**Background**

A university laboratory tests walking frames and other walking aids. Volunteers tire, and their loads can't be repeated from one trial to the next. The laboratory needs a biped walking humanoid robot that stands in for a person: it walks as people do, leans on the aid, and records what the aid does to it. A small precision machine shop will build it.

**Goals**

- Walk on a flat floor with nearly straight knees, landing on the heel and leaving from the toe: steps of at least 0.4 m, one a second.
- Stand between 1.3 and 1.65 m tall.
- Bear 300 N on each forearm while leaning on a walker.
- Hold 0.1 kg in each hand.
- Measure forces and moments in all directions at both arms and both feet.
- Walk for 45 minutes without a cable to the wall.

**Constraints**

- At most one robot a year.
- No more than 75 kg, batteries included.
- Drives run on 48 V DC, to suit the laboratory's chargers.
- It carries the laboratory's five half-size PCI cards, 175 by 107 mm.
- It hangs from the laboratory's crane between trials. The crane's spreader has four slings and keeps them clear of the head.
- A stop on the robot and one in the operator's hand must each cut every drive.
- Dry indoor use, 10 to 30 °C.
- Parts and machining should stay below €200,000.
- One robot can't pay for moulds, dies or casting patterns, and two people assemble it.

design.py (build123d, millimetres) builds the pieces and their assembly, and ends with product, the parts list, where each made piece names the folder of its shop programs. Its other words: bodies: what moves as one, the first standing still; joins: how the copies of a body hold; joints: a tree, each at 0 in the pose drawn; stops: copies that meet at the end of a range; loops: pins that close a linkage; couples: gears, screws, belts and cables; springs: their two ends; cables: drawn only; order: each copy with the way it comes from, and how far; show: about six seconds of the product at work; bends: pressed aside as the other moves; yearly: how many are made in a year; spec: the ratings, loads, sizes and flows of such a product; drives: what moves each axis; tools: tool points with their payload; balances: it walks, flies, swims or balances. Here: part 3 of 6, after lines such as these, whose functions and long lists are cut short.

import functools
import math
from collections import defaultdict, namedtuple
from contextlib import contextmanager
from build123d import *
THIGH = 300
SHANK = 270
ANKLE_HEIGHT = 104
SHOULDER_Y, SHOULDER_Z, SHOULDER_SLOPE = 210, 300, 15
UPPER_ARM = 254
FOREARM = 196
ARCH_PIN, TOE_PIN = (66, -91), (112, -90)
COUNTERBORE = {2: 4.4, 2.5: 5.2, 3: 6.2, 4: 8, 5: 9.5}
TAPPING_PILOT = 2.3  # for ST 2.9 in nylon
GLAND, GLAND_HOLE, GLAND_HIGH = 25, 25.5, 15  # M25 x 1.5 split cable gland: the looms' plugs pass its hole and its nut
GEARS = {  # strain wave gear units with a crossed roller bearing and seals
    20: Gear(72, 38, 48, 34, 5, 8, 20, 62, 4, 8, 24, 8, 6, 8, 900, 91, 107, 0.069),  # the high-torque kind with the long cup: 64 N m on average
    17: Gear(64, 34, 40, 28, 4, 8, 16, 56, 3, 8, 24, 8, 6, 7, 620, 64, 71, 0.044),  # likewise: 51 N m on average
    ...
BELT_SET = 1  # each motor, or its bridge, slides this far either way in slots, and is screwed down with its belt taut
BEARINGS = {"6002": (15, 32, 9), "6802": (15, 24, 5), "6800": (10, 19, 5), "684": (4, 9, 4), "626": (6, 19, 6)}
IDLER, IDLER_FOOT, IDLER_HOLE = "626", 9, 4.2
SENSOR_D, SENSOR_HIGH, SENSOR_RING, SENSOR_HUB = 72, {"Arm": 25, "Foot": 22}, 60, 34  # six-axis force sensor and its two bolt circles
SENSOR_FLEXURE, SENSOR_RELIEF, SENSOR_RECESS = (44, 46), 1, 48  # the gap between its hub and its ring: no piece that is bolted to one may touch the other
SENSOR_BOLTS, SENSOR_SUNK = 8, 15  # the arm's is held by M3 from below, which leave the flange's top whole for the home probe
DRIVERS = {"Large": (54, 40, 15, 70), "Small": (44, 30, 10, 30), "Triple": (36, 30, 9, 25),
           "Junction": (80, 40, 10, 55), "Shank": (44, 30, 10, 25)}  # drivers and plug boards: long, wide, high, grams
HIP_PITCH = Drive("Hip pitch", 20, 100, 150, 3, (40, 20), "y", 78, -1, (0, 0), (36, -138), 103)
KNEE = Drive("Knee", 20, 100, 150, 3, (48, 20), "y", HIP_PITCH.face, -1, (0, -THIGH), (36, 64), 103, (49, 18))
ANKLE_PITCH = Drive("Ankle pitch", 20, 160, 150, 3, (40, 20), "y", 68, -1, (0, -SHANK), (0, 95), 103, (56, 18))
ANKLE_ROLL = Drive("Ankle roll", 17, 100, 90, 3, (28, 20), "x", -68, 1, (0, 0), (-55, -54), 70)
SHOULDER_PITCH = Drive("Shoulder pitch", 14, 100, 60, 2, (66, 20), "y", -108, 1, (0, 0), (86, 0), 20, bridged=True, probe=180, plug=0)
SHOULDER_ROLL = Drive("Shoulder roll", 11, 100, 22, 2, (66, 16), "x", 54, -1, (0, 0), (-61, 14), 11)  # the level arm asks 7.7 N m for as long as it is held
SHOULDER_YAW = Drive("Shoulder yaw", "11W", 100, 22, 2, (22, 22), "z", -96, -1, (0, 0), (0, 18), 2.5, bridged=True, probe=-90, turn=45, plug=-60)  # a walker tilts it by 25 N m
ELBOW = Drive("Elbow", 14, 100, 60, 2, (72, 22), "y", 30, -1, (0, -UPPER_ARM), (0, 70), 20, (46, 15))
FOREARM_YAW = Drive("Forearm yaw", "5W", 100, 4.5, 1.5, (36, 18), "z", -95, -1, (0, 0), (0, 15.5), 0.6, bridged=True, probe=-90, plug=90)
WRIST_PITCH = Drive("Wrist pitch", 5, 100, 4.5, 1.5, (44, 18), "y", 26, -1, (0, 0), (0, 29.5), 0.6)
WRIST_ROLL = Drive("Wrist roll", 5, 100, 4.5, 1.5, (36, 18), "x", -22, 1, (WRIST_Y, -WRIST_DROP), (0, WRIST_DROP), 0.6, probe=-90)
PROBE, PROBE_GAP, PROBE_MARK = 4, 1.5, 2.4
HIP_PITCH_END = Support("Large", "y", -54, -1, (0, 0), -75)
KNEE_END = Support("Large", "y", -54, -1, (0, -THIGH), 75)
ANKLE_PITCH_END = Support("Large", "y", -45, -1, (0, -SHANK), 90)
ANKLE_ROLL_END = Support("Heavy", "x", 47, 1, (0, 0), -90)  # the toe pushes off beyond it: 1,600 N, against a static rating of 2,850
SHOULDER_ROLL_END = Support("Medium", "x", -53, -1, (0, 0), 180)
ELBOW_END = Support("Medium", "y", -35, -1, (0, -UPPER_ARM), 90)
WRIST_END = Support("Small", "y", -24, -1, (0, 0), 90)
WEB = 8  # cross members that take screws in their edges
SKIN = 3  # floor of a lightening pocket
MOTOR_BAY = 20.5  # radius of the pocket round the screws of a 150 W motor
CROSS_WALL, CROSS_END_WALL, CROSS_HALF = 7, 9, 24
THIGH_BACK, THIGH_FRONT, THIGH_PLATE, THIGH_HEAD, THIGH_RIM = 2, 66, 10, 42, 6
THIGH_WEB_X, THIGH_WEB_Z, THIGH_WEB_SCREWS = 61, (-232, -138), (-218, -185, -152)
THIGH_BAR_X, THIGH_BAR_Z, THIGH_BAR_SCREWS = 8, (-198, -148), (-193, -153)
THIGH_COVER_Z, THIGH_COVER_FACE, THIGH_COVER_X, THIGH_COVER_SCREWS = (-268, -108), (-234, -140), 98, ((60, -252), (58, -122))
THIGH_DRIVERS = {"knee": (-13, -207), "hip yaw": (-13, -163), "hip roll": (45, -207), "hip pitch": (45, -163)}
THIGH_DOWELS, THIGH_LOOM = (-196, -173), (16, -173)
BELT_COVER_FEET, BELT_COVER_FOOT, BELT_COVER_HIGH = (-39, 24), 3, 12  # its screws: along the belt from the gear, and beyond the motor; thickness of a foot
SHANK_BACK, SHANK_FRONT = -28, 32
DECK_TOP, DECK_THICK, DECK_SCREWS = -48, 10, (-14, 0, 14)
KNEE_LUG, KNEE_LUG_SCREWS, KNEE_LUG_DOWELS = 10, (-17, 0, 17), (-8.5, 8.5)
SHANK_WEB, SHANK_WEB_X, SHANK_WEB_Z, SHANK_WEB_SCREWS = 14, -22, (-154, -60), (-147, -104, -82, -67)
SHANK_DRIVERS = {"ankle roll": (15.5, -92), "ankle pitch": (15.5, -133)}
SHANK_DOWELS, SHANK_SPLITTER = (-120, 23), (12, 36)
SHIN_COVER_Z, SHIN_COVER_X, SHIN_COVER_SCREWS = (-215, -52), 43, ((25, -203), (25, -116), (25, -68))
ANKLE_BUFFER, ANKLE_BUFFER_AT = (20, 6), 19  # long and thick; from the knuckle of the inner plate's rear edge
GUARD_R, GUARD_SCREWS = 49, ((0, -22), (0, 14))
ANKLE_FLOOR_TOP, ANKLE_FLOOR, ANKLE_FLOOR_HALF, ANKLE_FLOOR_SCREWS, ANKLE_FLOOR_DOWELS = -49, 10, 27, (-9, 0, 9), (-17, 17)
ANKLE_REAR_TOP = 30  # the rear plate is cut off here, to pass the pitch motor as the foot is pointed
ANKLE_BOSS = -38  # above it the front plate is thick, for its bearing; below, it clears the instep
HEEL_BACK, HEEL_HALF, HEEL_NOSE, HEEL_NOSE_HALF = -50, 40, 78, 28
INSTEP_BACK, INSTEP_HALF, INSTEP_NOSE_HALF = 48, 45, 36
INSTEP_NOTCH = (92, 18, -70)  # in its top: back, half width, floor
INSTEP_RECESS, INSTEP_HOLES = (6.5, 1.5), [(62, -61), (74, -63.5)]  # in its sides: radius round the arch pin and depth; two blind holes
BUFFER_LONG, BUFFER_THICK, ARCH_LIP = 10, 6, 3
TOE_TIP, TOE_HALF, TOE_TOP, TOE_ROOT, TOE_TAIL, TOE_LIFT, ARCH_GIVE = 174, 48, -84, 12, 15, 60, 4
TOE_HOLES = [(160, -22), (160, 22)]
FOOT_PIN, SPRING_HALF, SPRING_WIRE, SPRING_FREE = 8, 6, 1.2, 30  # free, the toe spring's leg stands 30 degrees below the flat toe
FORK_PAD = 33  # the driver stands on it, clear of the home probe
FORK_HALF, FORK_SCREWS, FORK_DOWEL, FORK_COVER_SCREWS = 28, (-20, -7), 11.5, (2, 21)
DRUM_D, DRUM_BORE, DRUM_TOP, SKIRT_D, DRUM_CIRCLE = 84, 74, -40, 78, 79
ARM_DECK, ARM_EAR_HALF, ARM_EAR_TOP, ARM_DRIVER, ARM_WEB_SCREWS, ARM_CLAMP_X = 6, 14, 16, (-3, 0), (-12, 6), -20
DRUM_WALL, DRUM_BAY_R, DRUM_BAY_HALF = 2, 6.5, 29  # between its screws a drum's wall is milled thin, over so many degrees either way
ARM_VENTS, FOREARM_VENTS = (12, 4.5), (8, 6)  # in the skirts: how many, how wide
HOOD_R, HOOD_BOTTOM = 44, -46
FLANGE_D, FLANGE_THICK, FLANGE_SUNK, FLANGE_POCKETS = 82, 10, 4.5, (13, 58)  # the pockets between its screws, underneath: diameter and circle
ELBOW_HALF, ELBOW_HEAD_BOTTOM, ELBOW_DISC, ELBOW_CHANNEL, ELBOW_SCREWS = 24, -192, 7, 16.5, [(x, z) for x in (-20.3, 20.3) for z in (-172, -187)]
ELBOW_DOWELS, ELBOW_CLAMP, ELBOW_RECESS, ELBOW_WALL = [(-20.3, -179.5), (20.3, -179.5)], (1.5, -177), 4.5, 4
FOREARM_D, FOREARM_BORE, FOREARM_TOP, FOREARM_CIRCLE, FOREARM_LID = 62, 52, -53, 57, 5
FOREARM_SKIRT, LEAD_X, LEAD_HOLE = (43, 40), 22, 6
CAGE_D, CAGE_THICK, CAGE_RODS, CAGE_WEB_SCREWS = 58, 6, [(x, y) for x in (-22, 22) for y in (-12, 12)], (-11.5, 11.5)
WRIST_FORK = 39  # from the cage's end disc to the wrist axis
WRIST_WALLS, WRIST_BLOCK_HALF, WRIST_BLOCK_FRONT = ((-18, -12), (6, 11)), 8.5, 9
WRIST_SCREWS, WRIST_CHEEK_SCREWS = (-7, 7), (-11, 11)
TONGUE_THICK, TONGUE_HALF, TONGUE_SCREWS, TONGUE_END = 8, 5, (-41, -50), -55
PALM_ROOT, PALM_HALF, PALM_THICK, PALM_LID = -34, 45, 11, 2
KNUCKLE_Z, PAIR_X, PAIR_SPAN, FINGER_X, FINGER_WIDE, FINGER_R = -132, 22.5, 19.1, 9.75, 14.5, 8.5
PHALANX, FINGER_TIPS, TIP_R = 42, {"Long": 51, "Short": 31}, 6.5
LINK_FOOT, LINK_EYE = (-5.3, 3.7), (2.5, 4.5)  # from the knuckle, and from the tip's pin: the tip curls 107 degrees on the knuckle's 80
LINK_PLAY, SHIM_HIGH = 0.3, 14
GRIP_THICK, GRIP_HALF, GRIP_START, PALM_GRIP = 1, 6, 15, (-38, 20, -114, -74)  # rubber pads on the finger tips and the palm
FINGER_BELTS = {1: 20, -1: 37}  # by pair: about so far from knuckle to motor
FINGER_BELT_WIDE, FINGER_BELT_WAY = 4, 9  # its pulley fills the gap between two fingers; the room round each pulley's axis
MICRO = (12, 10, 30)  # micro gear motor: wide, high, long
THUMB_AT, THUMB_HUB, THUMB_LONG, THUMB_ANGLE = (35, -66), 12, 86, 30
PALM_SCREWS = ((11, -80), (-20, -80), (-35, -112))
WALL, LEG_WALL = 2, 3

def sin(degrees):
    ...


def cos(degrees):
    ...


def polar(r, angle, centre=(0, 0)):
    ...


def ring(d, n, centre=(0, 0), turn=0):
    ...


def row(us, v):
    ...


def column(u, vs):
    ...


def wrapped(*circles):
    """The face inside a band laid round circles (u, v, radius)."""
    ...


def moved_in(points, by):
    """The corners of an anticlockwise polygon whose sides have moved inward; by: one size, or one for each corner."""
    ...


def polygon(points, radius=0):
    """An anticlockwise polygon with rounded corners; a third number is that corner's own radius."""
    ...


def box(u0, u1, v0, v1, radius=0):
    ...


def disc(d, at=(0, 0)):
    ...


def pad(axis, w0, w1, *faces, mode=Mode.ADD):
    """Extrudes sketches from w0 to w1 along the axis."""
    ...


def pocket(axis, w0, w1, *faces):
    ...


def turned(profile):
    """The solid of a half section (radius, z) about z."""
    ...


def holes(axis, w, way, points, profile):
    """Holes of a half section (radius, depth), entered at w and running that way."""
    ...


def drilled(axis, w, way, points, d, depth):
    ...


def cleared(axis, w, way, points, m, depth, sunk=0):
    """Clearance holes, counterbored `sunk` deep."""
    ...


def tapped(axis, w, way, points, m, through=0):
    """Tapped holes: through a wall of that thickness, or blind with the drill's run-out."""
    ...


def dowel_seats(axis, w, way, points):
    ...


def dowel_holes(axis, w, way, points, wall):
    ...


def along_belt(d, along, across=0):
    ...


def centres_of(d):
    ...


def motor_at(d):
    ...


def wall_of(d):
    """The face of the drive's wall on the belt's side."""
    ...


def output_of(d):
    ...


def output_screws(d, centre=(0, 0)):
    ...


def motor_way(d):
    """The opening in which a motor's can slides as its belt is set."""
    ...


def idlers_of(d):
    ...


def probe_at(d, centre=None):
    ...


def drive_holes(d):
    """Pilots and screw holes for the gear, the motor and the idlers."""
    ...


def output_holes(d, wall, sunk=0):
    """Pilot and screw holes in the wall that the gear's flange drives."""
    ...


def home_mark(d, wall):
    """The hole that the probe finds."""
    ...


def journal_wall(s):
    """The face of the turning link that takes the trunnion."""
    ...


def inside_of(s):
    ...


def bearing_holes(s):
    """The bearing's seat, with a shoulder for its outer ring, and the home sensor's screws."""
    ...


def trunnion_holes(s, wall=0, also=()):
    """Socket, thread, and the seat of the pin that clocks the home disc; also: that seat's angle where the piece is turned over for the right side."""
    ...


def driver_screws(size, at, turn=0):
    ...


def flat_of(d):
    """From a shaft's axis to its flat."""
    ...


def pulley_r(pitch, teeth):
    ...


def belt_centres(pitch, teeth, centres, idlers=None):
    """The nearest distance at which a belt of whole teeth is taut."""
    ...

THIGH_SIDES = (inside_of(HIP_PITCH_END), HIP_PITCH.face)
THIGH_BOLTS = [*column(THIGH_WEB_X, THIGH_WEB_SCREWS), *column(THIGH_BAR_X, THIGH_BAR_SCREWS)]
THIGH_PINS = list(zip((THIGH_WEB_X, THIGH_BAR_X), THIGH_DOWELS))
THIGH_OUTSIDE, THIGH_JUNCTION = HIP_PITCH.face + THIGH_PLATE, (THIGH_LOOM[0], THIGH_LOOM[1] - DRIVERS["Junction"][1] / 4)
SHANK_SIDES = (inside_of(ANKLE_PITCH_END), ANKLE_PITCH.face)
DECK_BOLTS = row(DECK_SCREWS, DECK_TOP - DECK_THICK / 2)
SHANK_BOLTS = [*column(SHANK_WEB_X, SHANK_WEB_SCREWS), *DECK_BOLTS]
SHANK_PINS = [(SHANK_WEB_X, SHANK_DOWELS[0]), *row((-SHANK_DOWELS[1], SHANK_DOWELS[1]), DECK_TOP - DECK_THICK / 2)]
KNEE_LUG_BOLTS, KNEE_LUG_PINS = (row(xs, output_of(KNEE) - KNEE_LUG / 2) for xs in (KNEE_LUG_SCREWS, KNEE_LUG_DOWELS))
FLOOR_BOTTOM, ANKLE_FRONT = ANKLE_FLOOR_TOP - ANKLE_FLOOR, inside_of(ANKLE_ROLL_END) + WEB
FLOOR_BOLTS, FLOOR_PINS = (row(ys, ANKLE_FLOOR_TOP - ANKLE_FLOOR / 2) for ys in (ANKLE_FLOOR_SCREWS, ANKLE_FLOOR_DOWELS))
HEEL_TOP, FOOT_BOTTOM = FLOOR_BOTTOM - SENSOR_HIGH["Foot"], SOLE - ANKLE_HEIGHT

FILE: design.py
def thigh_plate(inside, outside, hip_r, knee_r):
    """The middle stands forward, so that the shank can fold behind it."""
    way = math.copysign(1, inside - outside)
    pad("y", inside, outside, wrapped((0, -THIGH, knee_r), (THIGH_FRONT - 20, -250, 20), (THIGH_FRONT - 20, -122, 20), (0, 0, hip_r), (THIGH_BACK - 60, -160, -60), (THIGH_BACK - 40, -215, -40)))
    cleared("y", outside, way, THIGH_BOLTS, 4, abs(outside - inside))
    cleared("y", outside, way, THIGH_COVER_SCREWS, 3, abs(outside - inside))
    dowel_holes("y", outside, way, THIGH_PINS, abs(outside - inside))


def make_thigh_outer_plate():
    with BuildPart() as plate:
        thigh_plate(HIP_PITCH.face, THIGH_OUTSIDE, THIGH_HEAD, THIGH_HEAD)
        front, rear = idlers_of(KNEE)
        pocket("y", THIGH_OUTSIDE, wall_of(HIP_PITCH), wrapped((*motor_at(HIP_PITCH), MOTOR_BAY), (*HIP_PITCH.centre, THIGH_HEAD - THIGH_RIM)),
               wrapped((*KNEE.centre, THIGH_HEAD - THIGH_RIM), (*front, 11), (*motor_at(KNEE), MOTOR_BAY), (*rear, 11)))
        drive_holes(HIP_PITCH)
        drive_holes(KNEE)
        tapped("y", THIGH_OUTSIDE, -1, belt_cover_feet(HIP_PITCH) + belt_cover_feet(KNEE), 3, THIGH_PLATE)
    return plate.part


def make_thigh_inner_plate():
    with BuildPart() as plate:
        thigh_plate(THIGH_SIDES[0], HIP_PITCH_END.face, 28, 33)
        bearing_holes(HIP_PITCH_END)
        bearing_holes(KNEE_END)
    return plate.part


def web(x, sides, heights, screws, pin, drivers=(), thick=WEB):
    """A cross member between two side plates; it keeps them from twisting, and takes the drivers' heat."""
    front = x - WEB / 2 + thick
    pad("x", x - WEB / 2, front, box(*sides, *heights))
    for y, way in zip(sides, (1, -1)):
        tapped("y", y, way, column(x, screws), 4)
        dowel_seats("y", y, way, [pin])
    if drivers:
        tapped("x", front, -1, [q for p in drivers for q in driver_screws("Large", p)], 3, thick if thick == WEB else 0)


def make_thigh_web():
    with BuildPart() as plate:
        web(THIGH_WEB_X, THIGH_SIDES, THIGH_WEB_Z, THIGH_WEB_SCREWS, THIGH_PINS[0], THIGH_DRIVERS.values())
        tapped("x", THIGH_WEB_X - WEB / 2, 1, driver_screws("Junction", THIGH_JUNCTION), 3, WEB)
    return plate.part


def make_thigh_bar():
    with BuildPart() as plate:
        web(THIGH_BAR_X, THIGH_SIDES, THIGH_BAR_Z, THIGH_BAR_SCREWS, THIGH_PINS[1])
        drilled("x", THIGH_BAR_X - WEB / 2, 1, [THIGH_LOOM], GLAND_HOLE, WEB)
    return plate.part


def make_shank_web():
    with BuildPart() as plate:
        web(SHANK_WEB_X, SHANK_SIDES, SHANK_WEB_Z, SHANK_WEB_SCREWS, SHANK_PINS[0], SHANK_DRIVERS.values(), SHANK_WEB)
    return plate.part


SHANK_OUTLINE = [(0, -SHANK, 24), (SHANK_FRONT - 10, -212, 10), (SHANK_FRONT - 10, -48, 10), (0, 0, 26), (SHANK_BACK + 10, -48, 10), (SHANK_BACK + 10, -180, 10)]


def make_ankle_buffer():
    """The pointed foot lands on it with its rear plate."""
    long, thick = ANKLE_BUFFER
    with BuildPart() as buffer:
        pad("z", 0, thick, box(-WEB / 2, WEB / 2, -long / 2, long / 2, 1))
    return buffer.part


def make_shank_inner_plate():
    inside, outside = SHANK_SIDES[0], ANKLE_PITCH_END.face
    with BuildPart() as plate:
        pad("y", inside, outside, wrapped(*SHANK_OUTLINE))
        bearing_holes(ANKLE_PITCH_END)
        trunnion_holes(KNEE_END, inside - outside)
        cleared("y", outside, 1, SHANK_BOLTS, 4, inside - outside, 2.5)
        cleared("y", outside, 1, SHIN_COVER_SCREWS, 3, inside - outside, 2.5)
        dowel_holes("y", outside, 1, SHANK_PINS, inside - outside)
    return plate.part


def make_shank_outer_plate():
    inside, outside = ANKLE_PITCH.face, wall_of(ANKLE_PITCH)
    with BuildPart() as plate:
        pad("y", inside, outside, wrapped((0, -SHANK, 36), (SHANK_FRONT + 30, -225, -30), (SHANK_FRONT - 2, DECK_TOP - 2, 2), (SHANK_BACK + 2, DECK_TOP - 2, 2), (SHANK_BACK - 30, -218, -30)))
        drive_holes(ANKLE_PITCH)
        cleared("y", outside, -1, SHANK_BOLTS, 4, outside - inside)
        cleared("y", outside, -1, SHIN_COVER_SCREWS, 3, outside - inside)
        dowel_holes("y", outside, -1, SHANK_PINS, outside - inside)
    return plate.part


def make_knee_deck():
    with BuildPart() as deck:
        pad("z", DECK_TOP, DECK_TOP - DECK_THICK, box(SHANK_BACK, -SHANK_BACK, *SHANK_SIDES))
        pocket("z", DECK_TOP, DECK_TOP - DECK_THICK, box(-16, 16, -14, 6, 7))  # cable way
        for y, way in zip(SHANK_SIDES, (1, -1)):
            tapped("y", y, way, DECK_BOLTS, 4)
            dowel_seats("y", y, way, SHANK_PINS[1:])
        dowel_holes("z", DECK_TOP, -1, KNEE_LUG_PINS, DECK_THICK)
        tapped("z", DECK_TOP, -1, [(s * x, y) for s in (1, -1) for x, y in driver_screws("Shank", SHANK_SPLITTER, 90)], 3, DECK_THICK)
        cleared("z", DECK_TOP - DECK_THICK, 1, KNEE_LUG_BOLTS, 5, DECK_THICK, 5.2)
        tapped("z", DECK_TOP, -1, GUARD_SCREWS, 3, DECK_THICK)
    return deck.part


def make_knee_lug():
    with BuildPart() as lug:
        pad("y", output_of(KNEE), output_of(KNEE) - KNEE_LUG, wrapped((-25, DECK_TOP, 0), (25, DECK_TOP, 0), (0, 0, 25)))
        output_holes(KNEE, KNEE_LUG)
        tapped("z", DECK_TOP, 1, KNEE_LUG_BOLTS, 5)
        dowel_seats("z", DECK_TOP, 1, KNEE_LUG_PINS)
    return lug.part


def make_ankle_rear_plate():
    with BuildPart() as plate:
        pad("x", ANKLE_ROLL.face, wall_of(ANKLE_ROLL), wrapped((*motor_at(ANKLE_ROLL), 18), (ANKLE_FLOOR_HALF - 6, FLOOR_BOTTOM + 4, 8), (0, 0, 34)) & box(-100, 100, -100, ANKLE_REAR_TOP))
        drive_holes(ANKLE_ROLL)
        cleared("x", ANKLE_ROLL.face, -1, FLOOR_BOLTS, 4, GEARS[ANKLE_ROLL.gear].plate)
        dowel_holes("x", ANKLE_ROLL.face, -1, FLOOR_PINS, GEARS[ANKLE_ROLL.gear].plate)
    return plate.part


def make_ankle_front_plate():
    with BuildPart() as plate:
        pad("x", inside_of(ANKLE_ROLL_END), ANKLE_ROLL_END.face, wrapped((-20, FLOOR_BOTTOM + 2, 2), (20, FLOOR_BOTTOM + 2, 2), (0, 0, 24)))
        pocket("x", ANKLE_ROLL_END.face, ANKLE_FRONT, box(-30, 30, FLOOR_BOTTOM, ANKLE_BOSS))
        bearing_holes(ANKLE_ROLL_END)
        cleared("x", ANKLE_FRONT, -1, FLOOR_BOLTS, 4, WEB)
        dowel_holes("x", ANKLE_FRONT, -1, FLOOR_PINS, WEB)
    return plate.part


def make_ankle_floor():
    with BuildPart() as floor:
        pad("z", ANKLE_FLOOR_TOP, FLOOR_BOTTOM, box(ANKLE_ROLL.face, inside_of(ANKLE_ROLL_END), -ANKLE_FLOOR_HALF, ANKLE_FLOOR_HALF, 2))
        pocket("z", ANKLE_FLOOR_TOP, FLOOR_BOTTOM, disc(32))
        pocket("z", FLOOR_BOTTOM, FLOOR_BOTTOM + SENSOR_RELIEF, disc(SENSOR_FLEXURE[1]))  # only the sensor's ring bears
        pocket("z", ANKLE_FLOOR_TOP, ANKLE_FLOOR_TOP - 4.5, box(-16, 16, -40, 40))  # the shank dips in here as the foot rolls
        cleared("z", ANKLE_FLOOR_TOP, -1, ring(SENSOR_RING, 4), 4, ANKLE_FLOOR, 4.2)
        for x, way in ((ANKLE_ROLL.face, 1), (inside_of(ANKLE_ROLL_END), -1)):
            tapped("x", x, way, FLOOR_BOLTS, 4)
            dowel_seats("x", x, way, FLOOR_PINS)
    return floor.part


PIN_PRESS, PIN_RUN = FOOT_PIN - 0.02, FOOT_PIN + 0.1
HEEL_SUNK = 10
BUFFER_X = INSTEP_BACK + ARCH_LIP + 1
ARCH_STOP = ARCH_PIN[1] + (HEEL_TOP - ARCH_PIN[1] + (ARCH_PIN[0] - INSTEP_BACK) * sin(ARCH_GIVE)) / cos(ARCH_GIVE)  # the lip's underside


def make_heel():
    side = [(HEEL_NOSE, HEEL_NOSE_HALF), (INSTEP_BACK - 8, HEEL_NOSE_HALF, 6.5), (INSTEP_BACK - 8, HEEL_HALF, 3), (HEEL_BACK, HEEL_HALF, 24)]
    with BuildPart() as heel:
        pad("z", FOOT_BOTTOM, HEEL_TOP, polygon([*side, *[(p[0], -p[1], *p[2:]) for p in reversed(side)]]))
        pocket("z", HEEL_TOP, HEEL_TOP - SENSOR_RELIEF, box(HEEL_BACK, SENSOR_D / 2 + 1, -HEEL_HALF, HEEL_HALF) - disc(SENSOR_FLEXURE[0]))  # only the sensor's hub bears
        cleared("z", FOOT_BOTTOM, 1, ring(SENSOR_HUB, 4), 4, HEEL_TOP - FOOT_BOTTOM, HEEL_SUNK)
        drilled("y", HEEL_NOSE_HALF, -1, [ARCH_PIN], PIN_RUN, 2 * HEEL_NOSE_HALF)
    return heel.part


def make_instep():
    """It straddles the heel's nose, and lands on it with a lip behind the buffer; its own nose has a lip that stops the toe below and a beak that stops it above."""
    (x, z), slot, rise = TOE_PIN, HEEL_NOSE_HALF + 0.3, TOE_TOP - TOE_PIN[1]
    beak = lambda along, relief=0: polar(along, TOE_LIFT, polar(rise + relief, TOE_LIFT + 90, TOE_PIN))
    with BuildPart() as instep:
        pad("y", -INSTEP_HALF, INSTEP_HALF, polygon([(INSTEP_BACK + 10, FOOT_BOTTOM + 2, 6), (84, FOOT_BOTTOM + 2, 7), (88, FOOT_BOTTOM), (x + 5, FOOT_BOTTOM, 11), (x + TOE_ROOT, z - 5), (x + TOE_ROOT, z - 2),
                                                     (x + 7, z + 5), (*beak(5, 0.4), 6.3), beak(19), (96, -60), (INSTEP_BACK + 10, -52), (INSTEP_BACK + 1, -55), (INSTEP_BACK, -82)]))
        pocket("z", FOOT_BOTTOM, HEEL_TOP, box(INSTEP_BACK - 9, HEEL_NOSE + 6, -slot, slot, 6.5))
        pocket("z", FOOT_BOTTOM, round(ARCH_STOP, 2), box(INSTEP_BACK - 9, ARCH_PIN[0] + 3, -slot, slot, 6.5))
        pocket("z", FOOT_BOTTOM, HEEL_TOP + BUFFER_THICK, box(INSTEP_BACK + ARCH_LIP, ARCH_PIN[0] + 3, -slot, slot, 6.5))
        pocket("z", FOOT_BOTTOM, -50, box(x - rise - SPRING_WIRE - 0.05, x + 30, -SPRING_HALF - 6.5, SPRING_HALF + 6.5, 6.3), *[box(x - 17, x + 30, *sorted((s * INSTEP_NOSE_HALF, s * 60))) for s in (1, -1)])
        pocket("z", -50, INSTEP_NOTCH[2], box(INSTEP_NOTCH[0], x + 30, -INSTEP_NOTCH[1], INSTEP_NOTCH[1], 4.5))
        for s in (1, -1):
            pocket("y", s * INSTEP_HALF, s * (INSTEP_HALF - INSTEP_RECESS[1]), wrapped((*ARCH_PIN, INSTEP_RECESS[0]), (INSTEP_BACK - 12, ARCH_PIN[1] + 10, INSTEP_RECESS[0] + 5)))
            holes("y", s * INSTEP_HALF, -s, INSTEP_HOLES, [(1.7, 0), (1.7, 4), (0, 5)])
        drilled("y", INSTEP_HALF, -1, [ARCH_PIN], PIN_PRESS, 2 * INSTEP_HALF)
        drilled("y", INSTEP_HALF, -1, [TOE_PIN], PIN_RUN, 2 * INSTEP_HALF)
    return instep.part


def make_toe():
    """Its cheeks run on behind the pin, so that the weight on the pin stands within the pad."""
    (x, z), slot = TOE_PIN, INSTEP_NOSE_HALF + 0.3
    with BuildPart() as toe:
        pad("y", -TOE_HALF, TOE_HALF, polygon([(x - TOE_TAIL, FOOT_BOTTOM), (TOE_TIP, FOOT_BOTTOM), (TOE_TIP, TOE_TOP), (x + TOE_ROOT - 2.5, TOE_TOP, 10.5), (x + 3, z + 9, 8), (x - 7, z + 9, 9), (x - TOE_TAIL, FOOT_BOTTOM + 4, 3)]))
        pocket("z", FOOT_BOTTOM, z + 10, box(x - 20, x + TOE_ROOT, -slot, slot), *[box(x, x + TOE_ROOT + 3.5, *sorted((s * slot, s * (slot - 7))), 3.4) for s in (1, -1)])  # with reliefs for the cutter
        drilled("y", TOE_HALF, -1, [TOE_PIN], PIN_PRESS, 2 * TOE_HALF)
        drilled("z", TOE_TOP, -1, TOE_HOLES, 6.2, TOE_TOP - FOOT_BOTTOM)
    return toe.part


PADS = {"Heel pad": (HEEL_BACK + 2, 22, HEEL_HALF - 2, 20), "Ball pad": (89, 103, INSTEP_NOSE_HALF, 3), "Toe pad": (TOE_PIN[0] - TOE_TAIL, TOE_TIP, TOE_HALF, 2)}  # back, front, half width, corner


def make_pad(name):
    back, front, half, corner = PADS[name]
    with BuildPart() as sole:
        pad("z", -ANKLE_HEIGHT, FOOT_BOTTOM, box(back, front, -half, half, corner))
        if name == "Toe pad":  # a leg under each cheek
            pocket("z", -ANKLE_HEIGHT, FOOT_BOTTOM, box(back - 5, TOE_PIN[0] + TOE_ROOT + 2, -INSTEP_NOSE_HALF - 0.8, INSTEP_NOSE_HALF + 0.8, 2))
    return sole.part


def make_arch_buffer():
    """90 Shore A: it gives by a tenth under two thirds of the robot's weight on the ball of the foot"""
    with BuildPart() as buffer:
        pad("z", HEEL_TOP, HEEL_TOP + BUFFER_THICK, box(BUFFER_X, BUFFER_X + BUFFER_LONG, -24, 24, 1))
    return buffer.part


# ================================================================ arm
FORK_BASE = output_of(SHOULDER_PITCH)
FORK_X = (inside_of(SHOULDER_ROLL_END), SHOULDER_ROLL.face)
FORK_BOLTS, FORK_COVER_BOLTS = column(FORK_BASE + WEB / 2, FORK_SCREWS), column(FORK_BASE + WEB / 2, FORK_COVER_SCREWS)
FORK_PIN = [(FORK_BASE + WEB / 2, FORK_DOWEL)]
FORK_DRIVER = (4, FORK_BASE + WEB / 2)
DECK_Z = DRUM_TOP + ARM_DECK
FLANGE_TOP = output_of(SHOULDER_YAW)
ELBOW_TOP = FLANGE_TOP - FLANGE_THICK - SENSOR_HIGH["Arm"]
ELBOW_SIDES = (inside_of(ELBOW_END), ELBOW.face)
ELBOW_FLOOR = motor_at(ELBOW)[1] + ELBOW_CHANNEL + 0.5
ELBOW_LUG, ELBOW_SUNK = output_of(ELBOW) - journal_wall(ELBOW_END), 20
CAGE_TOP, CAGE_END = output_of(FOREARM_YAW), WRIST_FORK + CAGE_THICK - FOREARM
CAGE_LONG = CAGE_TOP - CAGE_THICK - CAGE_END
WRIST_CHEEK_BOLTS = row(WRIST_CHEEK_SCREWS, (WRIST_END.face + inside_of(WRIST_END)) / 2)
WRIST_SUNK = 1.5

TONGUE_X = output_of(WRIST_ROLL) + TONGUE_THICK / 2


def make_fork_base():
    x = FORK_DRIVER[0]
    with BuildPart() as base:
        pad("y", FORK_BASE, FORK_BASE + WEB, polygon([(FORK_X[0], -FORK_HALF), (FORK_X[1], -FORK_HALF), (FORK_X[1], FORK_HALF), (x + 33, FORK_HALF, 7), (x + 24, FORK_PAD, 3),
                                                        (x - 24, FORK_PAD, 3), (x - 33, FORK_HALF, 7), (FORK_X[0], FORK_HALF)]))
        output_holes(SHOULDER_PITCH, WEB, 4.2)
        for x, way in zip(FORK_X, (1, -1)):
            tapped("x", x, way, FORK_BOLTS + FORK_COVER_BOLTS, 3)
            dowel_seats("x", x, way, FORK_PIN)
        home_mark(SHOULDER_PITCH, WEB)
        tapped("z", FORK_PAD, -1, driver_screws("Small", FORK_DRIVER), 3)
    return base.part


def fork_plate(inside, outside, r):
    pad("x", inside, outside, wrapped((FORK_BASE + 3, 3 - FORK_HALF, 3), (0, 0, r), (motor_at(SHOULDER_ROLL)[0], FORK_HALF - 14, 14), (FORK_BASE + 3, FORK_HALF - 3, 3)))
    cleared("x", outside, math.copysign(1, inside - outside), FORK_BOLTS + FORK_COVER_BOLTS, 3, abs(outside - inside))
    dowel_holes("x", outside, math.copysign(1, inside - outside), FORK_PIN, abs(outside - inside))


def make_fork_front_plate():
    with BuildPart() as plate:
        fork_plate(SHOULDER_ROLL.face, wall_of(SHOULDER_ROLL), 24)
        drive_holes(SHOULDER_ROLL)
    return plate.part


def make_fork_rear_plate():
    with BuildPart() as plate:
        fork_plate(FORK_X[0], SHOULDER_ROLL_END.face, 22)
        pocket("x", FORK_X[0], SHOULDER_ROLL_END.face, box(-68, -32, -16, 16, 7))  # cable way
        bearing_holes(SHOULDER_ROLL_END)
    return plate.part


def make_arm_head():
    """The drum's lid, with the two ears of the roll axis."""
    front, back = output_of(SHOULDER_ROLL), journal_wall(SHOULDER_ROLL_END)
    with BuildPart() as head:
        pad("z", DRUM_TOP, DECK_Z, disc(DRUM_D))
        pad("z", DECK_Z, ARM_EAR_TOP, box(front - CROSS_WALL, front, -ARM_EAR_HALF, ARM_EAR_HALF, 1), box(back, back + CROSS_END_WALL, -ARM_EAR_HALF, ARM_EAR_HALF, 1) & disc(DRUM_D))
        pocket("z", DRUM_TOP, DECK_Z, *[disc(27, (0, s * SHOULDER_YAW.motor[1])) for s in (1, -1)])
        output_holes(SHOULDER_ROLL, CROSS_WALL)
        trunnion_holes(SHOULDER_ROLL_END, CROSS_END_WALL, [180 - SHOULDER_ROLL_END.sensor])
        drilled("x", back, 1, output_screws(SHOULDER_ROLL), COUNTERBORE[3], CROSS_END_WALL)
        cleared("z", DECK_Z, -1, ring(DRUM_CIRCLE, 4), 2.5, ARM_DECK)
        cleared("z", DECK_Z, -1, row(ARM_WEB_SCREWS, 0), 3, ARM_DECK)
        for s in (1, -1):
            tapped("y", s * DRUM_D / 2, -s, [(0, DRUM_TOP + ARM_DECK / 2)], 3)
    return head.part


def card_web(size, at, bottom, top, screws):
    """A wall that carries a driver on each face."""
    half = DRIVERS[size][0] / 2
    pad("y", -WEB / 2, WEB / 2, box(at[0] - half, at[0] + half, bottom, top))
    pocket("y", -WEB, WEB, disc(18, at))
    tapped("y", WEB / 2, -1, driver_screws(size, at), 3, WEB)
    tapped("z", bottom, 1, row(screws, 0), 3)


def make_arm_web():
    with BuildPart() as plate:
        card_web("Small", ARM_DRIVER, DECK_Z, ARM_EAR_TOP, ARM_WEB_SCREWS)
        tapped("z", ARM_EAR_TOP, -1, [(ARM_CLAMP_X, 0)], 3)
    return plate.part


def make_cage_web():
    with BuildPart() as plate:
        card_web("Triple", (0, CAGE_LONG / 2), 0, CAGE_LONG - 1, CAGE_WEB_SCREWS)
    return plate.part


def drum(d, outer, bore, top, skirt, skirt_bore, circle, vents):
    """A cup whose floor carries a yaw gear, with a skirt round the gear."""
    floor, end, r = wall_of(d), output_of(d) + 1, outer / 2 - DRUM_WALL
    add(turned([(0, d.face), (skirt_bore / 2, d.face), (skirt_bore / 2, end), (skirt / 2, end), (skirt / 2, d.face), (outer / 2 - 0.5, d.face), (outer / 2, d.face + 0.5),
                (outer / 2, top), (bore / 2, top), (bore / 2, floor), (0, floor)]))
    bay = wrapped((*polar(r - DRUM_BAY_R, -DRUM_BAY_HALF), DRUM_BAY_R), (0, 0, r), (*polar(r - DRUM_BAY_R, DRUM_BAY_HALF), DRUM_BAY_R))
    pocket("z", top, floor, *[Rot(0, 0, 90 * k) * bay for k in range(4)])
    drive_holes(d)
    tapped("z", top, -1, ring(circle, 4), 2.5)
    with Locations((0, 0, d.face - 9)), PolarLocations(skirt / 2 - 1, vents[0]):
        Cylinder(vents[1] / 2, 4, rotation=(0, 90, 0), mode=Mode.SUBTRACT)


def make_arm_drum():
    with BuildPart() as cup:
        drum(SHOULDER_YAW, DRUM_D, DRUM_BORE, DRUM_TOP, SKIRT_D, DRUM_BORE, DRUM_CIRCLE, ARM_VENTS)
    return cup.part


def make_forearm_drum():
    with BuildPart() as cup:
        drum(FOREARM_YAW, FOREARM_D, FOREARM_BORE, FOREARM_TOP, *FOREARM_SKIRT, FOREARM_CIRCLE, FOREARM_VENTS)
    return cup.part


def make_sensor_flange():
    with BuildPart() as flange:
        pad("z", FLANGE_TOP, FLANGE_TOP - FLANGE_THICK, disc(FLANGE_D))
        chamfer(flange.edges().filter_by(GeomType.CIRCLE), 0.5)
        output_holes(SHOULDER_YAW, FLANGE_THICK, FLANGE_SUNK)
        pocket("z", FLANGE_TOP - FLANGE_THICK, FLANGE_TOP - FLANGE_THICK + SENSOR_RELIEF, disc(SENSOR_RECESS))  # only the sensor's ring bears
        home_mark(SHOULDER_YAW, FLANGE_THICK)
        tapped("z", FLANGE_TOP - FLANGE_THICK, 1, ring(SENSOR_RING, SENSOR_BOLTS), 3)
        drilled("z", FLANGE_TOP - FLANGE_THICK, 1, ring(FLANGE_POCKETS[1], SENSOR_BOLTS, turn=180 / SENSOR_BOLTS), FLANGE_POCKETS[0], FLANGE_THICK - SKIN)
    return flange.part


def make_elbow_head():
    under = ELBOW_TOP - ELBOW_DISC
    with BuildPart() as head:
        pad("z", ELBOW_TOP, under, disc(FLANGE_D))
        pad("z", under, ELBOW_HEAD_BOTTOM, box(-ELBOW_HALF, ELBOW_HALF, *ELBOW_SIDES))
        pocket("z", ELBOW_TOP, ELBOW_TOP - ELBOW_RECESS, disc(SENSOR_D - 2) - disc(SENSOR_FLEXURE[0]))  # only the sensor's hub bears
        pocket("z", ELBOW_HEAD_BOTTOM, ELBOW_FLOOR, box(-ELBOW_CHANNEL, ELBOW_CHANNEL, -50, 50), box(ELBOW_WALL - ELBOW_HALF, ELBOW_HALF - ELBOW_WALL, ELBOW_SIDES[0] + 11, ELBOW_SIDES[1] - 11, 4.5))
        cleared("z", ELBOW_FLOOR, 1, ring(SENSOR_HUB, 4), 4, ELBOW_TOP - ELBOW_FLOOR, 4.5)
        for y, way in zip(ELBOW_SIDES, (1, -1)):
            tapped("y", y, way, ELBOW_SCREWS, 3)
            dowel_seats("y", y, way, ELBOW_DOWELS)
        for s in (1, -1):
            tapped("x", s * ELBOW_HALF, -s, [ELBOW_CLAMP], 3, ELBOW_WALL)
    return head.part


def elbow_plate(inside, outside, outline):
    pad("y", inside, outside, outline)
    cleared("y", outside, math.copysign(1, inside - outside), ELBOW_SCREWS, 3, abs(outside - inside))
    dowel_holes("y", outside, math.copysign(1, inside - outside), ELBOW_DOWELS, abs(outside - inside))


def make_elbow_outer_plate():
    top = ELBOW_TOP - ELBOW_DISC
    with BuildPart() as plate:
        elbow_plate(ELBOW.face, wall_of(ELBOW), wrapped((0, -UPPER_ARM, 28), (ELBOW_HALF + 20, -222, -20), (ELBOW_HALF, top, 0), (-ELBOW_HALF, top, 0), (-ELBOW_HALF - 20, -222, -20)))
        drive_holes(ELBOW)
    return plate.part


def make_elbow_inner_plate():
    top = ELBOW_TOP - ELBOW_DISC
    with BuildPart() as plate:
        elbow_plate(ELBOW_SIDES[0], ELBOW_END.face, wrapped((0, -UPPER_ARM, 20), (ELBOW_HALF - 10, -196, 10), (ELBOW_HALF, top, 0), (-ELBOW_HALF, top, 0), (10 - ELBOW_HALF, -196, 10)))
        pocket("y", ELBOW_SIDES[0], ELBOW_END.face, motor_way(ELBOW))
        pocket("y", ELBOW_SIDES[0], ELBOW_END.face + SKIN, box(-16, 16, -226, -203, 7))
        bearing_holes(ELBOW_END)
    return plate.part


def make_elbow_block():
    lid = FOREARM_TOP + FOREARM_LID
    with BuildPart() as block:
        pad("z", FOREARM_TOP, lid, disc(FOREARM_D))
        pad("y", output_of(ELBOW), journal_wall(ELBOW_END), wrapped((-17, lid, 0), (17, lid, 0), (0, 0, 17)))
        pocket("y", output_of(ELBOW), journal_wall(ELBOW_END) + 2, box(-12, 12, lid + 5, -16, 10.5))
        output_holes(ELBOW, ELBOW_LUG, ELBOW_SUNK)
        trunnion_holes(ELBOW_END)
        pocket("z", FOREARM_TOP, lid, motor_way(FOREARM_YAW))
        drilled("z", lid, -1, row((-LEAD_X, LEAD_X), 0), LEAD_HOLE, FOREARM_LID)  # for the probe's lead, in either arm
        cleared("z", lid, -1, ring(FOREARM_CIRCLE, 4), 2.5, FOREARM_LID)
    return block.part


def make_cage_disc():
    """Both ends of the forearm's cage, and the neck's turntable; z = 0 is its top."""
    with BuildPart() as plate:
        pad("z", 0, -CAGE_THICK, disc(CAGE_D) & box(-40, 40, -40, WRIST_PITCH.face))
        output_holes(yaw := FOREARM_YAW._replace(face=FOREARM_YAW.face - CAGE_TOP), CAGE_THICK, 2.2)
        home_mark(yaw, CAGE_THICK)
        cleared("z", 0, -1, [*CAGE_RODS, *row(CAGE_WEB_SCREWS, 0)], 3, CAGE_THICK)
        cleared("z", 0, -1, WRIST_CHEEK_BOLTS, 2, CAGE_THICK, 2.2)
        tapped("y", WRIST_PITCH.face, -1, row(WRIST_SCREWS, -CAGE_THICK / 2), 2)
    return plate.part


def make_wrist_outer_plate():
    top = WRIST_FORK + CAGE_THICK
    with BuildPart() as plate:
        pad("y", WRIST_PITCH.face, wall_of(WRIST_PITCH), wrapped((0, 0, 12.5), (10, top - 1, 1), (-10, top - 1, 1)))
        drive_holes(WRIST_PITCH)
        cleared("y", WRIST_PITCH.face, 1, row(WRIST_SCREWS, top - CAGE_THICK / 2), 2, GEARS[WRIST_PITCH.gear].plate)
    return plate.part


def make_wrist_inner_plate():
    with BuildPart() as plate:
        pad("y", WRIST_END.face, inside_of(WRIST_END), wrapped((0, 0, 8.5), (9, 22, 5), (14, WRIST_FORK, 0), (-14, WRIST_FORK, 0), (-9, 22, 5)))
        pocket("y", WRIST_END.face, inside_of(WRIST_END), wrapped((*motor_at(WRIST_PITCH), 8.5), (0, WRIST_FORK + 5, 8.5)))
        bearing_holes(WRIST_END)
        tapped("z", WRIST_FORK, -1, WRIST_CHEEK_BOLTS, 2)
    return plate.part


def make_wrist_block():
    (inner, outer), half = WRIST_WALLS, WRIST_BLOCK_HALF
    with BuildPart() as block:
        pad("x", WRIST_ROLL.face, wall_of(WRIST_ROLL), wrapped((*WRIST_ROLL.centre, 12.5), (*probe_at(WRIST_ROLL), PROBE), (*WRIST_ROLL.centre, 12.5), (outer[1], -half, 0), (outer[1], half, 0), (inner[0], half, 0), (inner[0], -half, 0)))
        pad("x", WRIST_ROLL.face, WRIST_BLOCK_FRONT, *[box(*wall, -half, half) for wall in WRIST_WALLS])
        drive_holes(WRIST_ROLL)
        output_holes(WRIST_PITCH, outer[1] - outer[0], WRIST_SUNK)
        trunnion_holes(WRIST_END, inner[1] - inner[0])
        drilled("y", inner[0], 1, output_screws(WRIST_PITCH), COUNTERBORE[2], inner[1] - inner[0])
    return block.part


def make_tongue():
    """Carries the hand, or the head; the home probe finds the edge of its neck."""
    x = output_of(WRIST_ROLL)
    with BuildPart() as tongue:
        pad("x", x, x + TONGUE_THICK, wrapped((1 - TONGUE_HALF, TONGUE_END + 1, 1), (TONGUE_HALF - 1, TONGUE_END + 1, 1), (TONGUE_HALF + 5, -11, -5), (0, 0, 8.5), (-TONGUE_HALF - 5, -11, -5)))
        output_holes(WRIST_ROLL, TONGUE_THICK, 2.2)
        tapped("y", TONGUE_HALF, -1, column(TONGUE_X, TONGUE_SCREWS), 3, 2 * TONGUE_HALF)
    return tongue.part


# ================================================================ hand
PIN, PIN_TIGHT, PIN_FREE, PIN_CLOSE = 2, 1.95, 2.25, 2.03
PALM_INSIDE = PALM_LID - PALM_THICK
BAY_Z = KNUCKLE_Z + FINGER_R + 1
LINK_ANCHOR, LINK_TIP = (LINK_FOOT[0], KNUCKLE_Z + LINK_FOOT[1]), (LINK_EYE[0], KNUCKLE_Z - PHALANX + LINK_EYE[1])
LINK_LONG, LINK_THICK, LINK_X = math.dist(LINK_ANCHOR, LINK_TIP), 1.5, FINGER_X + FINGER_WIDE / 2 + LINK_PLAY
FINGER_PULLEYS = 2, (24, 24)  # pitch and teeth
FINGER_MOTORS = {s: KNUCKLE_Z + belt_centres(*FINGER_PULLEYS, about) for s, about in FINGER_BELTS.items()}
MICRO_BACK = 5  # from a finger belt to its motor's face
THUMB_MOTOR = THUMB_AT[1] - THUMB_HUB / 2 - 2
LID_BOSS = 9


def palm_outline(end, wall=0):
    corners = moved_in([(-PALM_HALF, end), (PALM_HALF, end), (PALM_HALF, -60), (20, PALM_ROOT), (-24, PALM_ROOT), (-PALM_HALF, -56)], wall)
    return polygon([(*p, r - wall) for p, r in zip(corners, (3, 3, 8, 8, 8, 10))])


def motor_beds(play):
    """Where the three gear motors lie, seen from the palm; a shim on either side of a finger motor sets its belt taut."""
    wide, _, long = MICRO
    half = wide / 2 + BELT_SET + play
    fingers = [box(*sorted((s * (PAIR_X - MICRO_BACK + play), s * (PAIR_X - MICRO_BACK - long - play))), z - half, z + half) for s, z in FINGER_MOTORS.items()]
    return [*fingers, box(THUMB_AT[0] - wide / 2 - play, THUMB_AT[0] + wide / 2 + play, THUMB_MOTOR - long - play, THUMB_MOTOR + play)]


def thumb_notch():
    """Its walls keep the thumb's hub on the motor's shaft."""
    return box(THUMB_AT[0] - 9, PALM_HALF + 5, THUMB_AT[1] - THUMB_HUB / 2 - 0.5, THUMB_AT[1] + THUMB_HUB / 2 + 0.5)


def make_palm():
    with BuildPart() as palm:
        pad("y", PALM_INSIDE, PALM_THICK, palm_outline(KNUCKLE_Z - 7))
        chamfer(palm.faces().sort_by(Axis.Y)[-1].edges(), 2)
        pocket("y", -PALM_THICK, PALM_THICK, *[box(s * PAIR_X - PAIR_SPAN, s * PAIR_X + PAIR_SPAN, KNUCKLE_Z - 9, BAY_Z) for s in (1, -1)])
        pocket("y", -PALM_THICK, PALM_THICK - 2.5, thumb_notch())
        pocket("y", -PALM_THICK, MICRO[1] / 2 + 0.1, *motor_beds(0.1))
        for s, z in FINGER_MOTORS.items():
            pocket("y", -PALM_THICK, FINGER_BELT_WAY, box(s * PAIR_X - 3, s * PAIR_X + 3, BAY_Z - 1, z + FINGER_BELT_WAY + BELT_SET))
            pocket("y", -PALM_THICK, 2, box(s * PAIR_X - 6, s * PAIR_X + 6, z - 2 - BELT_SET, z + 2 + BELT_SET))
        pocket("y", -PALM_THICK, 2, box(THUMB_AT[0] - 2, THUMB_AT[0] + 2, THUMB_MOTOR - 1, THUMB_AT[1]))
        pocket("y", -PALM_THICK, TONGUE_HALF, box(TONGUE_X - TONGUE_THICK / 2 - 0.15, TONGUE_X + TONGUE_THICK / 2 + 0.15, TONGUE_END - 1, PALM_ROOT + 1))
        hollow = palm_outline(BAY_Z, 2) - [box(TONGUE_X - 7, TONGUE_X + 7, TONGUE_END - 3, 0), *[disc(10.6, p) for p in PALM_SCREWS]]
        pocket("y", -PALM_THICK, -3, *hollow.faces(), box(8, 15, PALM_ROOT - 3, PALM_ROOT + 1))  # the leads run under the lid
        pocket("y", -PALM_THICK, PALM_THICK - 2, *(hollow - motor_beds(1.7)).faces())
        cleared("y", PALM_THICK, -1, column(TONGUE_X, TONGUE_SCREWS), 3, PALM_THICK, 3)
        drilled("y", -PALM_THICK, 1, PALM_SCREWS, 7.4, PALM_LID + LID_BOSS)
        cleared("y", PALM_THICK, -1, PALM_SCREWS, 3, 2 * PALM_THICK, 4)
        drilled("x", -PALM_HALF, 1, [(0, KNUCKLE_Z)], 3.25, 2 * PALM_HALF)
        drilled("x", -PALM_HALF, 1, [LINK_ANCHOR], PIN_TIGHT, 2 * PALM_HALF)
    return palm.part


def make_palm_lid():
    with BuildPart() as lid:
        pad("y", -PALM_THICK, PALM_INSIDE, palm_outline(BAY_Z + 4))
        pocket("y", -PALM_THICK, PALM_INSIDE, thumb_notch())
        pad("y", PALM_INSIDE, -MICRO[1] / 2 - 0.1, *motor_beds(-2))
        pad("y", PALM_INSIDE, PALM_INSIDE + LID_BOSS, *[disc(6.8, p) for p in PALM_SCREWS])
        drilled("y", PALM_INSIDE + LID_BOSS, -1, PALM_SCREWS, TAPPING_PILOT, LID_BOSS)
    return lid.part


def d_hole(d, flat):
    return disc(d) & box(-d, flat, -d, d)


def make_finger_root():
    half = FINGER_WIDE / 2
    with BuildPart() as bone:
        pad("x", -half, half, wrapped((0, -PHALANX, FINGER_R - 1), (0, 0, FINGER_R)))
        fillet(bone.edges().filter_by(Axis.X, reverse=True).filter_by(lambda e: abs(abs(e.center().X) - half) < 0.01), 2.5)
        pocket("y", -12, 12, *[box(*sorted((s * 3.2, s * 9)), -PHALANX - 10, 12.5 - PHALANX) for s in (1, -1)])
        pocket("y", 12, 5, box(-1, 1, -28, -10, 0.9))
        pocket("y", -12, 5.8, box(1.3 - half, half - 1.3, 14 - PHALANX, -4, 2))
        pocket("x", -half, half, d_hole(3.1, flat_of(3) + 0.05))
        drilled("x", -half, 1, [(0, -PHALANX)], PIN_FREE, FINGER_WIDE)
    return bone.part


def make_finger_tip(size):
    """The two outer bones, in one piece"""
    half, long = FINGER_WIDE / 2, FINGER_TIPS[size]
    with BuildPart() as bone:
        pad("x", -half, half, wrapped((0, TIP_R - long, TIP_R), (0, 0, FINGER_R)))
        pocket("y", -12, 12, box(-3.5, 3.5, -9, 10))
        pad("y", -12, 12, polygon([(-half + 1, -long, 6), (half - 1, -long, 6), (half, -12), (half, 10), (-half, 10), (-half, -12)]), mode=Mode.INTERSECT)
        pocket("x", -3.5, 3.5, polygon([(-12, -GRIP_START), (0, -9), (0, 0), (-12, 0)]))  # the root folds in here
        pocket("y", 12, 4, box(-1, 1, -long / 2, -13, 0.9))
        pocket("y", 12, 6.4, box(-half, half, -long / 2 - 4, -long / 2 - 3))
        pocket("y", -12, 5, box(2.3 - half, half - 2.3, TIP_R + 2 - long, -GRIP_START - 2, 2))
        drilled("x", -half, 1, [(0, 0), LINK_EYE], PIN_TIGHT, FINGER_WIDE)
    return bone.part


def make_grip(size):
    """Soft nitrile rubber, 40 Shore A; z = 0 is its glued face."""
    outline = box(*PALM_GRIP, 8) if size == "Palm" else box(-GRIP_HALF, GRIP_HALF, TIP_R - FINGER_TIPS[size] + 0.2, -GRIP_START, 1.5)
    with BuildPart() as grip:
        pad("z", 0, GRIP_THICK, outline)
    return grip.part


def make_finger_link():
    with BuildPart() as link:
        pad("z", 0, LINK_THICK, wrapped((0, 0, 2.6), (LINK_LONG, 0, 2.6)))
        drilled("z", 0, 1, row((0, LINK_LONG), 0), PIN_CLOSE, LINK_THICK)
    return link.part


def make_thumb():
    knuckle = (24, 0)
    tip = polar(THUMB_LONG, THUMB_ANGLE - 90, knuckle)
    with BuildPart() as thumb:
        pad("y", -7.5, 7.5, wrapped((*tip, 7), (*knuckle, 9)))
        fillet(thumb.edges().filter_by(Axis.Y, reverse=True).filter_by(lambda e: abs(abs(e.center().Y) - 7.5) < 0.01), 3)
        pad("z", -THUMB_HUB / 2, THUMB_HUB / 2, wrapped((0, 0, 7), (knuckle[0], 0, 5)))
        for along in (14, 52):
            pocket("y", 8, 5.5, wrapped(*[(*polar(along + k, THUMB_ANGLE - 90, knuckle), 1) for k in (0, 24)]))
            pocket("y", -8, 5.7, wrapped(*[(*polar(along + k, THUMB_ANGLE - 90, knuckle), 5.3) for k in (0, 26)]))
        pocket("z", -THUMB_HUB / 2, 2, d_hole(2.95, flat_of(3) - 0.02))
    return thumb.part


def make_knuckle_shaft():
    with BuildPart() as shaft:
        pad("z", -22, 22, d_hole(3, flat_of(3)))
    return shaft.part


# ================================================================ covers
def leg_cover(x0, x1, sides, heights, face, lean, screws):
    """A tray on the front edges of two side plates, with a pair of lugs between them for each of the screws."""
    middle, half = sum(sides) / 2, (sides[1] - sides[0]) / 2
    rim = half + 6

    def frustum(wall, start):
        ends = [math.hypot(x1 - x0, b - a) / (x1 - x0) * wall for a, b in zip(heights, face)]
        return Solid.make_loft([(Plane.YZ.offset(x) * box(middle - rim + wall + lean * f, middle + rim - wall - lean * f, heights[0] + ends[0] + (face[0] - heights[0]) * f,
                                                          heights[1] - ends[1] + (face[1] - heights[1]) * f)).outer_wire() for x in (start, x1 - wall) for f in [(x - x0) / (x1 - x0)]], True)
    body = frustum(0, x0)
    add(body.fillet(2.5, [e for e in body.edges() if e.center().X > x0 + 1]))
    add(frustum(LEG_WALL, x0 - 1), mode=Mode.SUBTRACT)
    for s in (1, -1):
        y = middle + s * half
        pad("y", y, y - 9 * s, *[box(x - 4.5, x0 + 4, z - 4.5, z + 4.5) for x, z in screws])
        pad("y", y, y + 4.2 * s, *[box(x0, x0 + 4, z - 4.5, z + 4.5) for x, z in screws])
        drilled("y", y, -s, screws, TAPPING_PILOT, 9)


def make_thigh_cover():
    with BuildPart() as cover:
        leg_cover(THIGH_FRONT, THIGH_COVER_X, THIGH_SIDES, THIGH_COVER_Z, THIGH_COVER_FACE, 7, THIGH_COVER_SCREWS)
    return cover.part


def make_shin_cover():
    with BuildPart() as cover:
        leg_cover(SHANK_FRONT, SHIN_COVER_X, SHANK_SIDES, SHIN_COVER_Z, (SHIN_COVER_Z[0] + 4, SHIN_COVER_Z[1] - 5), 3, SHIN_COVER_SCREWS)
    return cover.part


def make_knee_guard():
    (_, y0), (_, y1) = GUARD_SCREWS
    with BuildPart() as guard:
        pad("y", y0 - 14, y1 + 14, (disc(2 * GUARD_R) - disc(2 * GUARD_R - 4)) & polygon([(0, 0), (12, DECK_TOP), (60, DECK_TOP), (60, 60), polar(70, 62)]), box(-5, 14, DECK_TOP, DECK_TOP + 3))
        cleared("z", DECK_TOP, 1, GUARD_SCREWS, 3, 3)
    return guard.part


def belt_cover_feet(d):
    return [along_belt(d, BELT_COVER_FEET[0]), along_belt(d, centres_of(d) + BELT_COVER_FEET[1])]


def make_belt_cover(d):
    """A hood round the belt, on a foot at either end; x runs from gear to motor, and z = 0 is the plate's face."""
    far, roller = centres_of(d), BEARINGS[IDLER][1] / 2 - 2
    feet = row((BELT_COVER_FEET[0], far + BELT_COVER_FEET[1]), 0)

    def around(r):
        side = lambda s: [(d.idlers[0], s * d.idlers[1], roller + r)] if d.idlers else []
        return wrapped((0, 0, pulley_r(d.pitch, d.teeth[0]) + r), *side(-1), (far, 0, pulley_r(d.pitch, d.teeth[1]) + r), *side(1))
    with BuildPart() as cover:
        pad("z", 0.5, BELT_COVER_HIGH, around(3.5 + WALL))  # clear of the gear's screws
        pad("z", 0, BELT_COVER_FOOT, wrapped(*[(*p, 4) for p in feet]))
        pocket("z", 0, BELT_COVER_HIGH - WALL, around(3.5))
        cleared("z", BELT_COVER_FOOT, -1, feet, 3, BELT_COVER_FOOT)
    return cover.part


def make_drum_hood():
    def vault(r):
        with BuildPart() as body:
            pad("z", HOOD_BOTTOM - (r < HOOD_R), r + 1, disc(2 * r))
            pad("x", -50, 50, wrapped((-r - 0.5, -60, 0), (r + 0.5, -60, 0), (0, -0.6, r + 0.5)), mode=Mode.INTERSECT)
        return body.part
    with BuildPart() as hood:
        add(vault(HOOD_R))
        add(vault(DRUM_D / 2 + 0.2), mode=Mode.SUBTRACT)
        pocket("x", 20, 50, box(-22, 22, -60, 22, 8))
        pocket("x", -20, -50, box(-15, 15, -60, 32, 6))  # the leads pass over the ear
        cleared("y", -50, 1, [(0, DRUM_TOP + ARM_DECK / 2)], 3, 100)
    return hood.part


COVER_BOLTS = [polar(z, SHOULDER_SLOPE + 90, polar(y, SHOULDER_SLOPE)) for y, z in FORK_COVER_BOLTS]
COVER_SUNK = 2
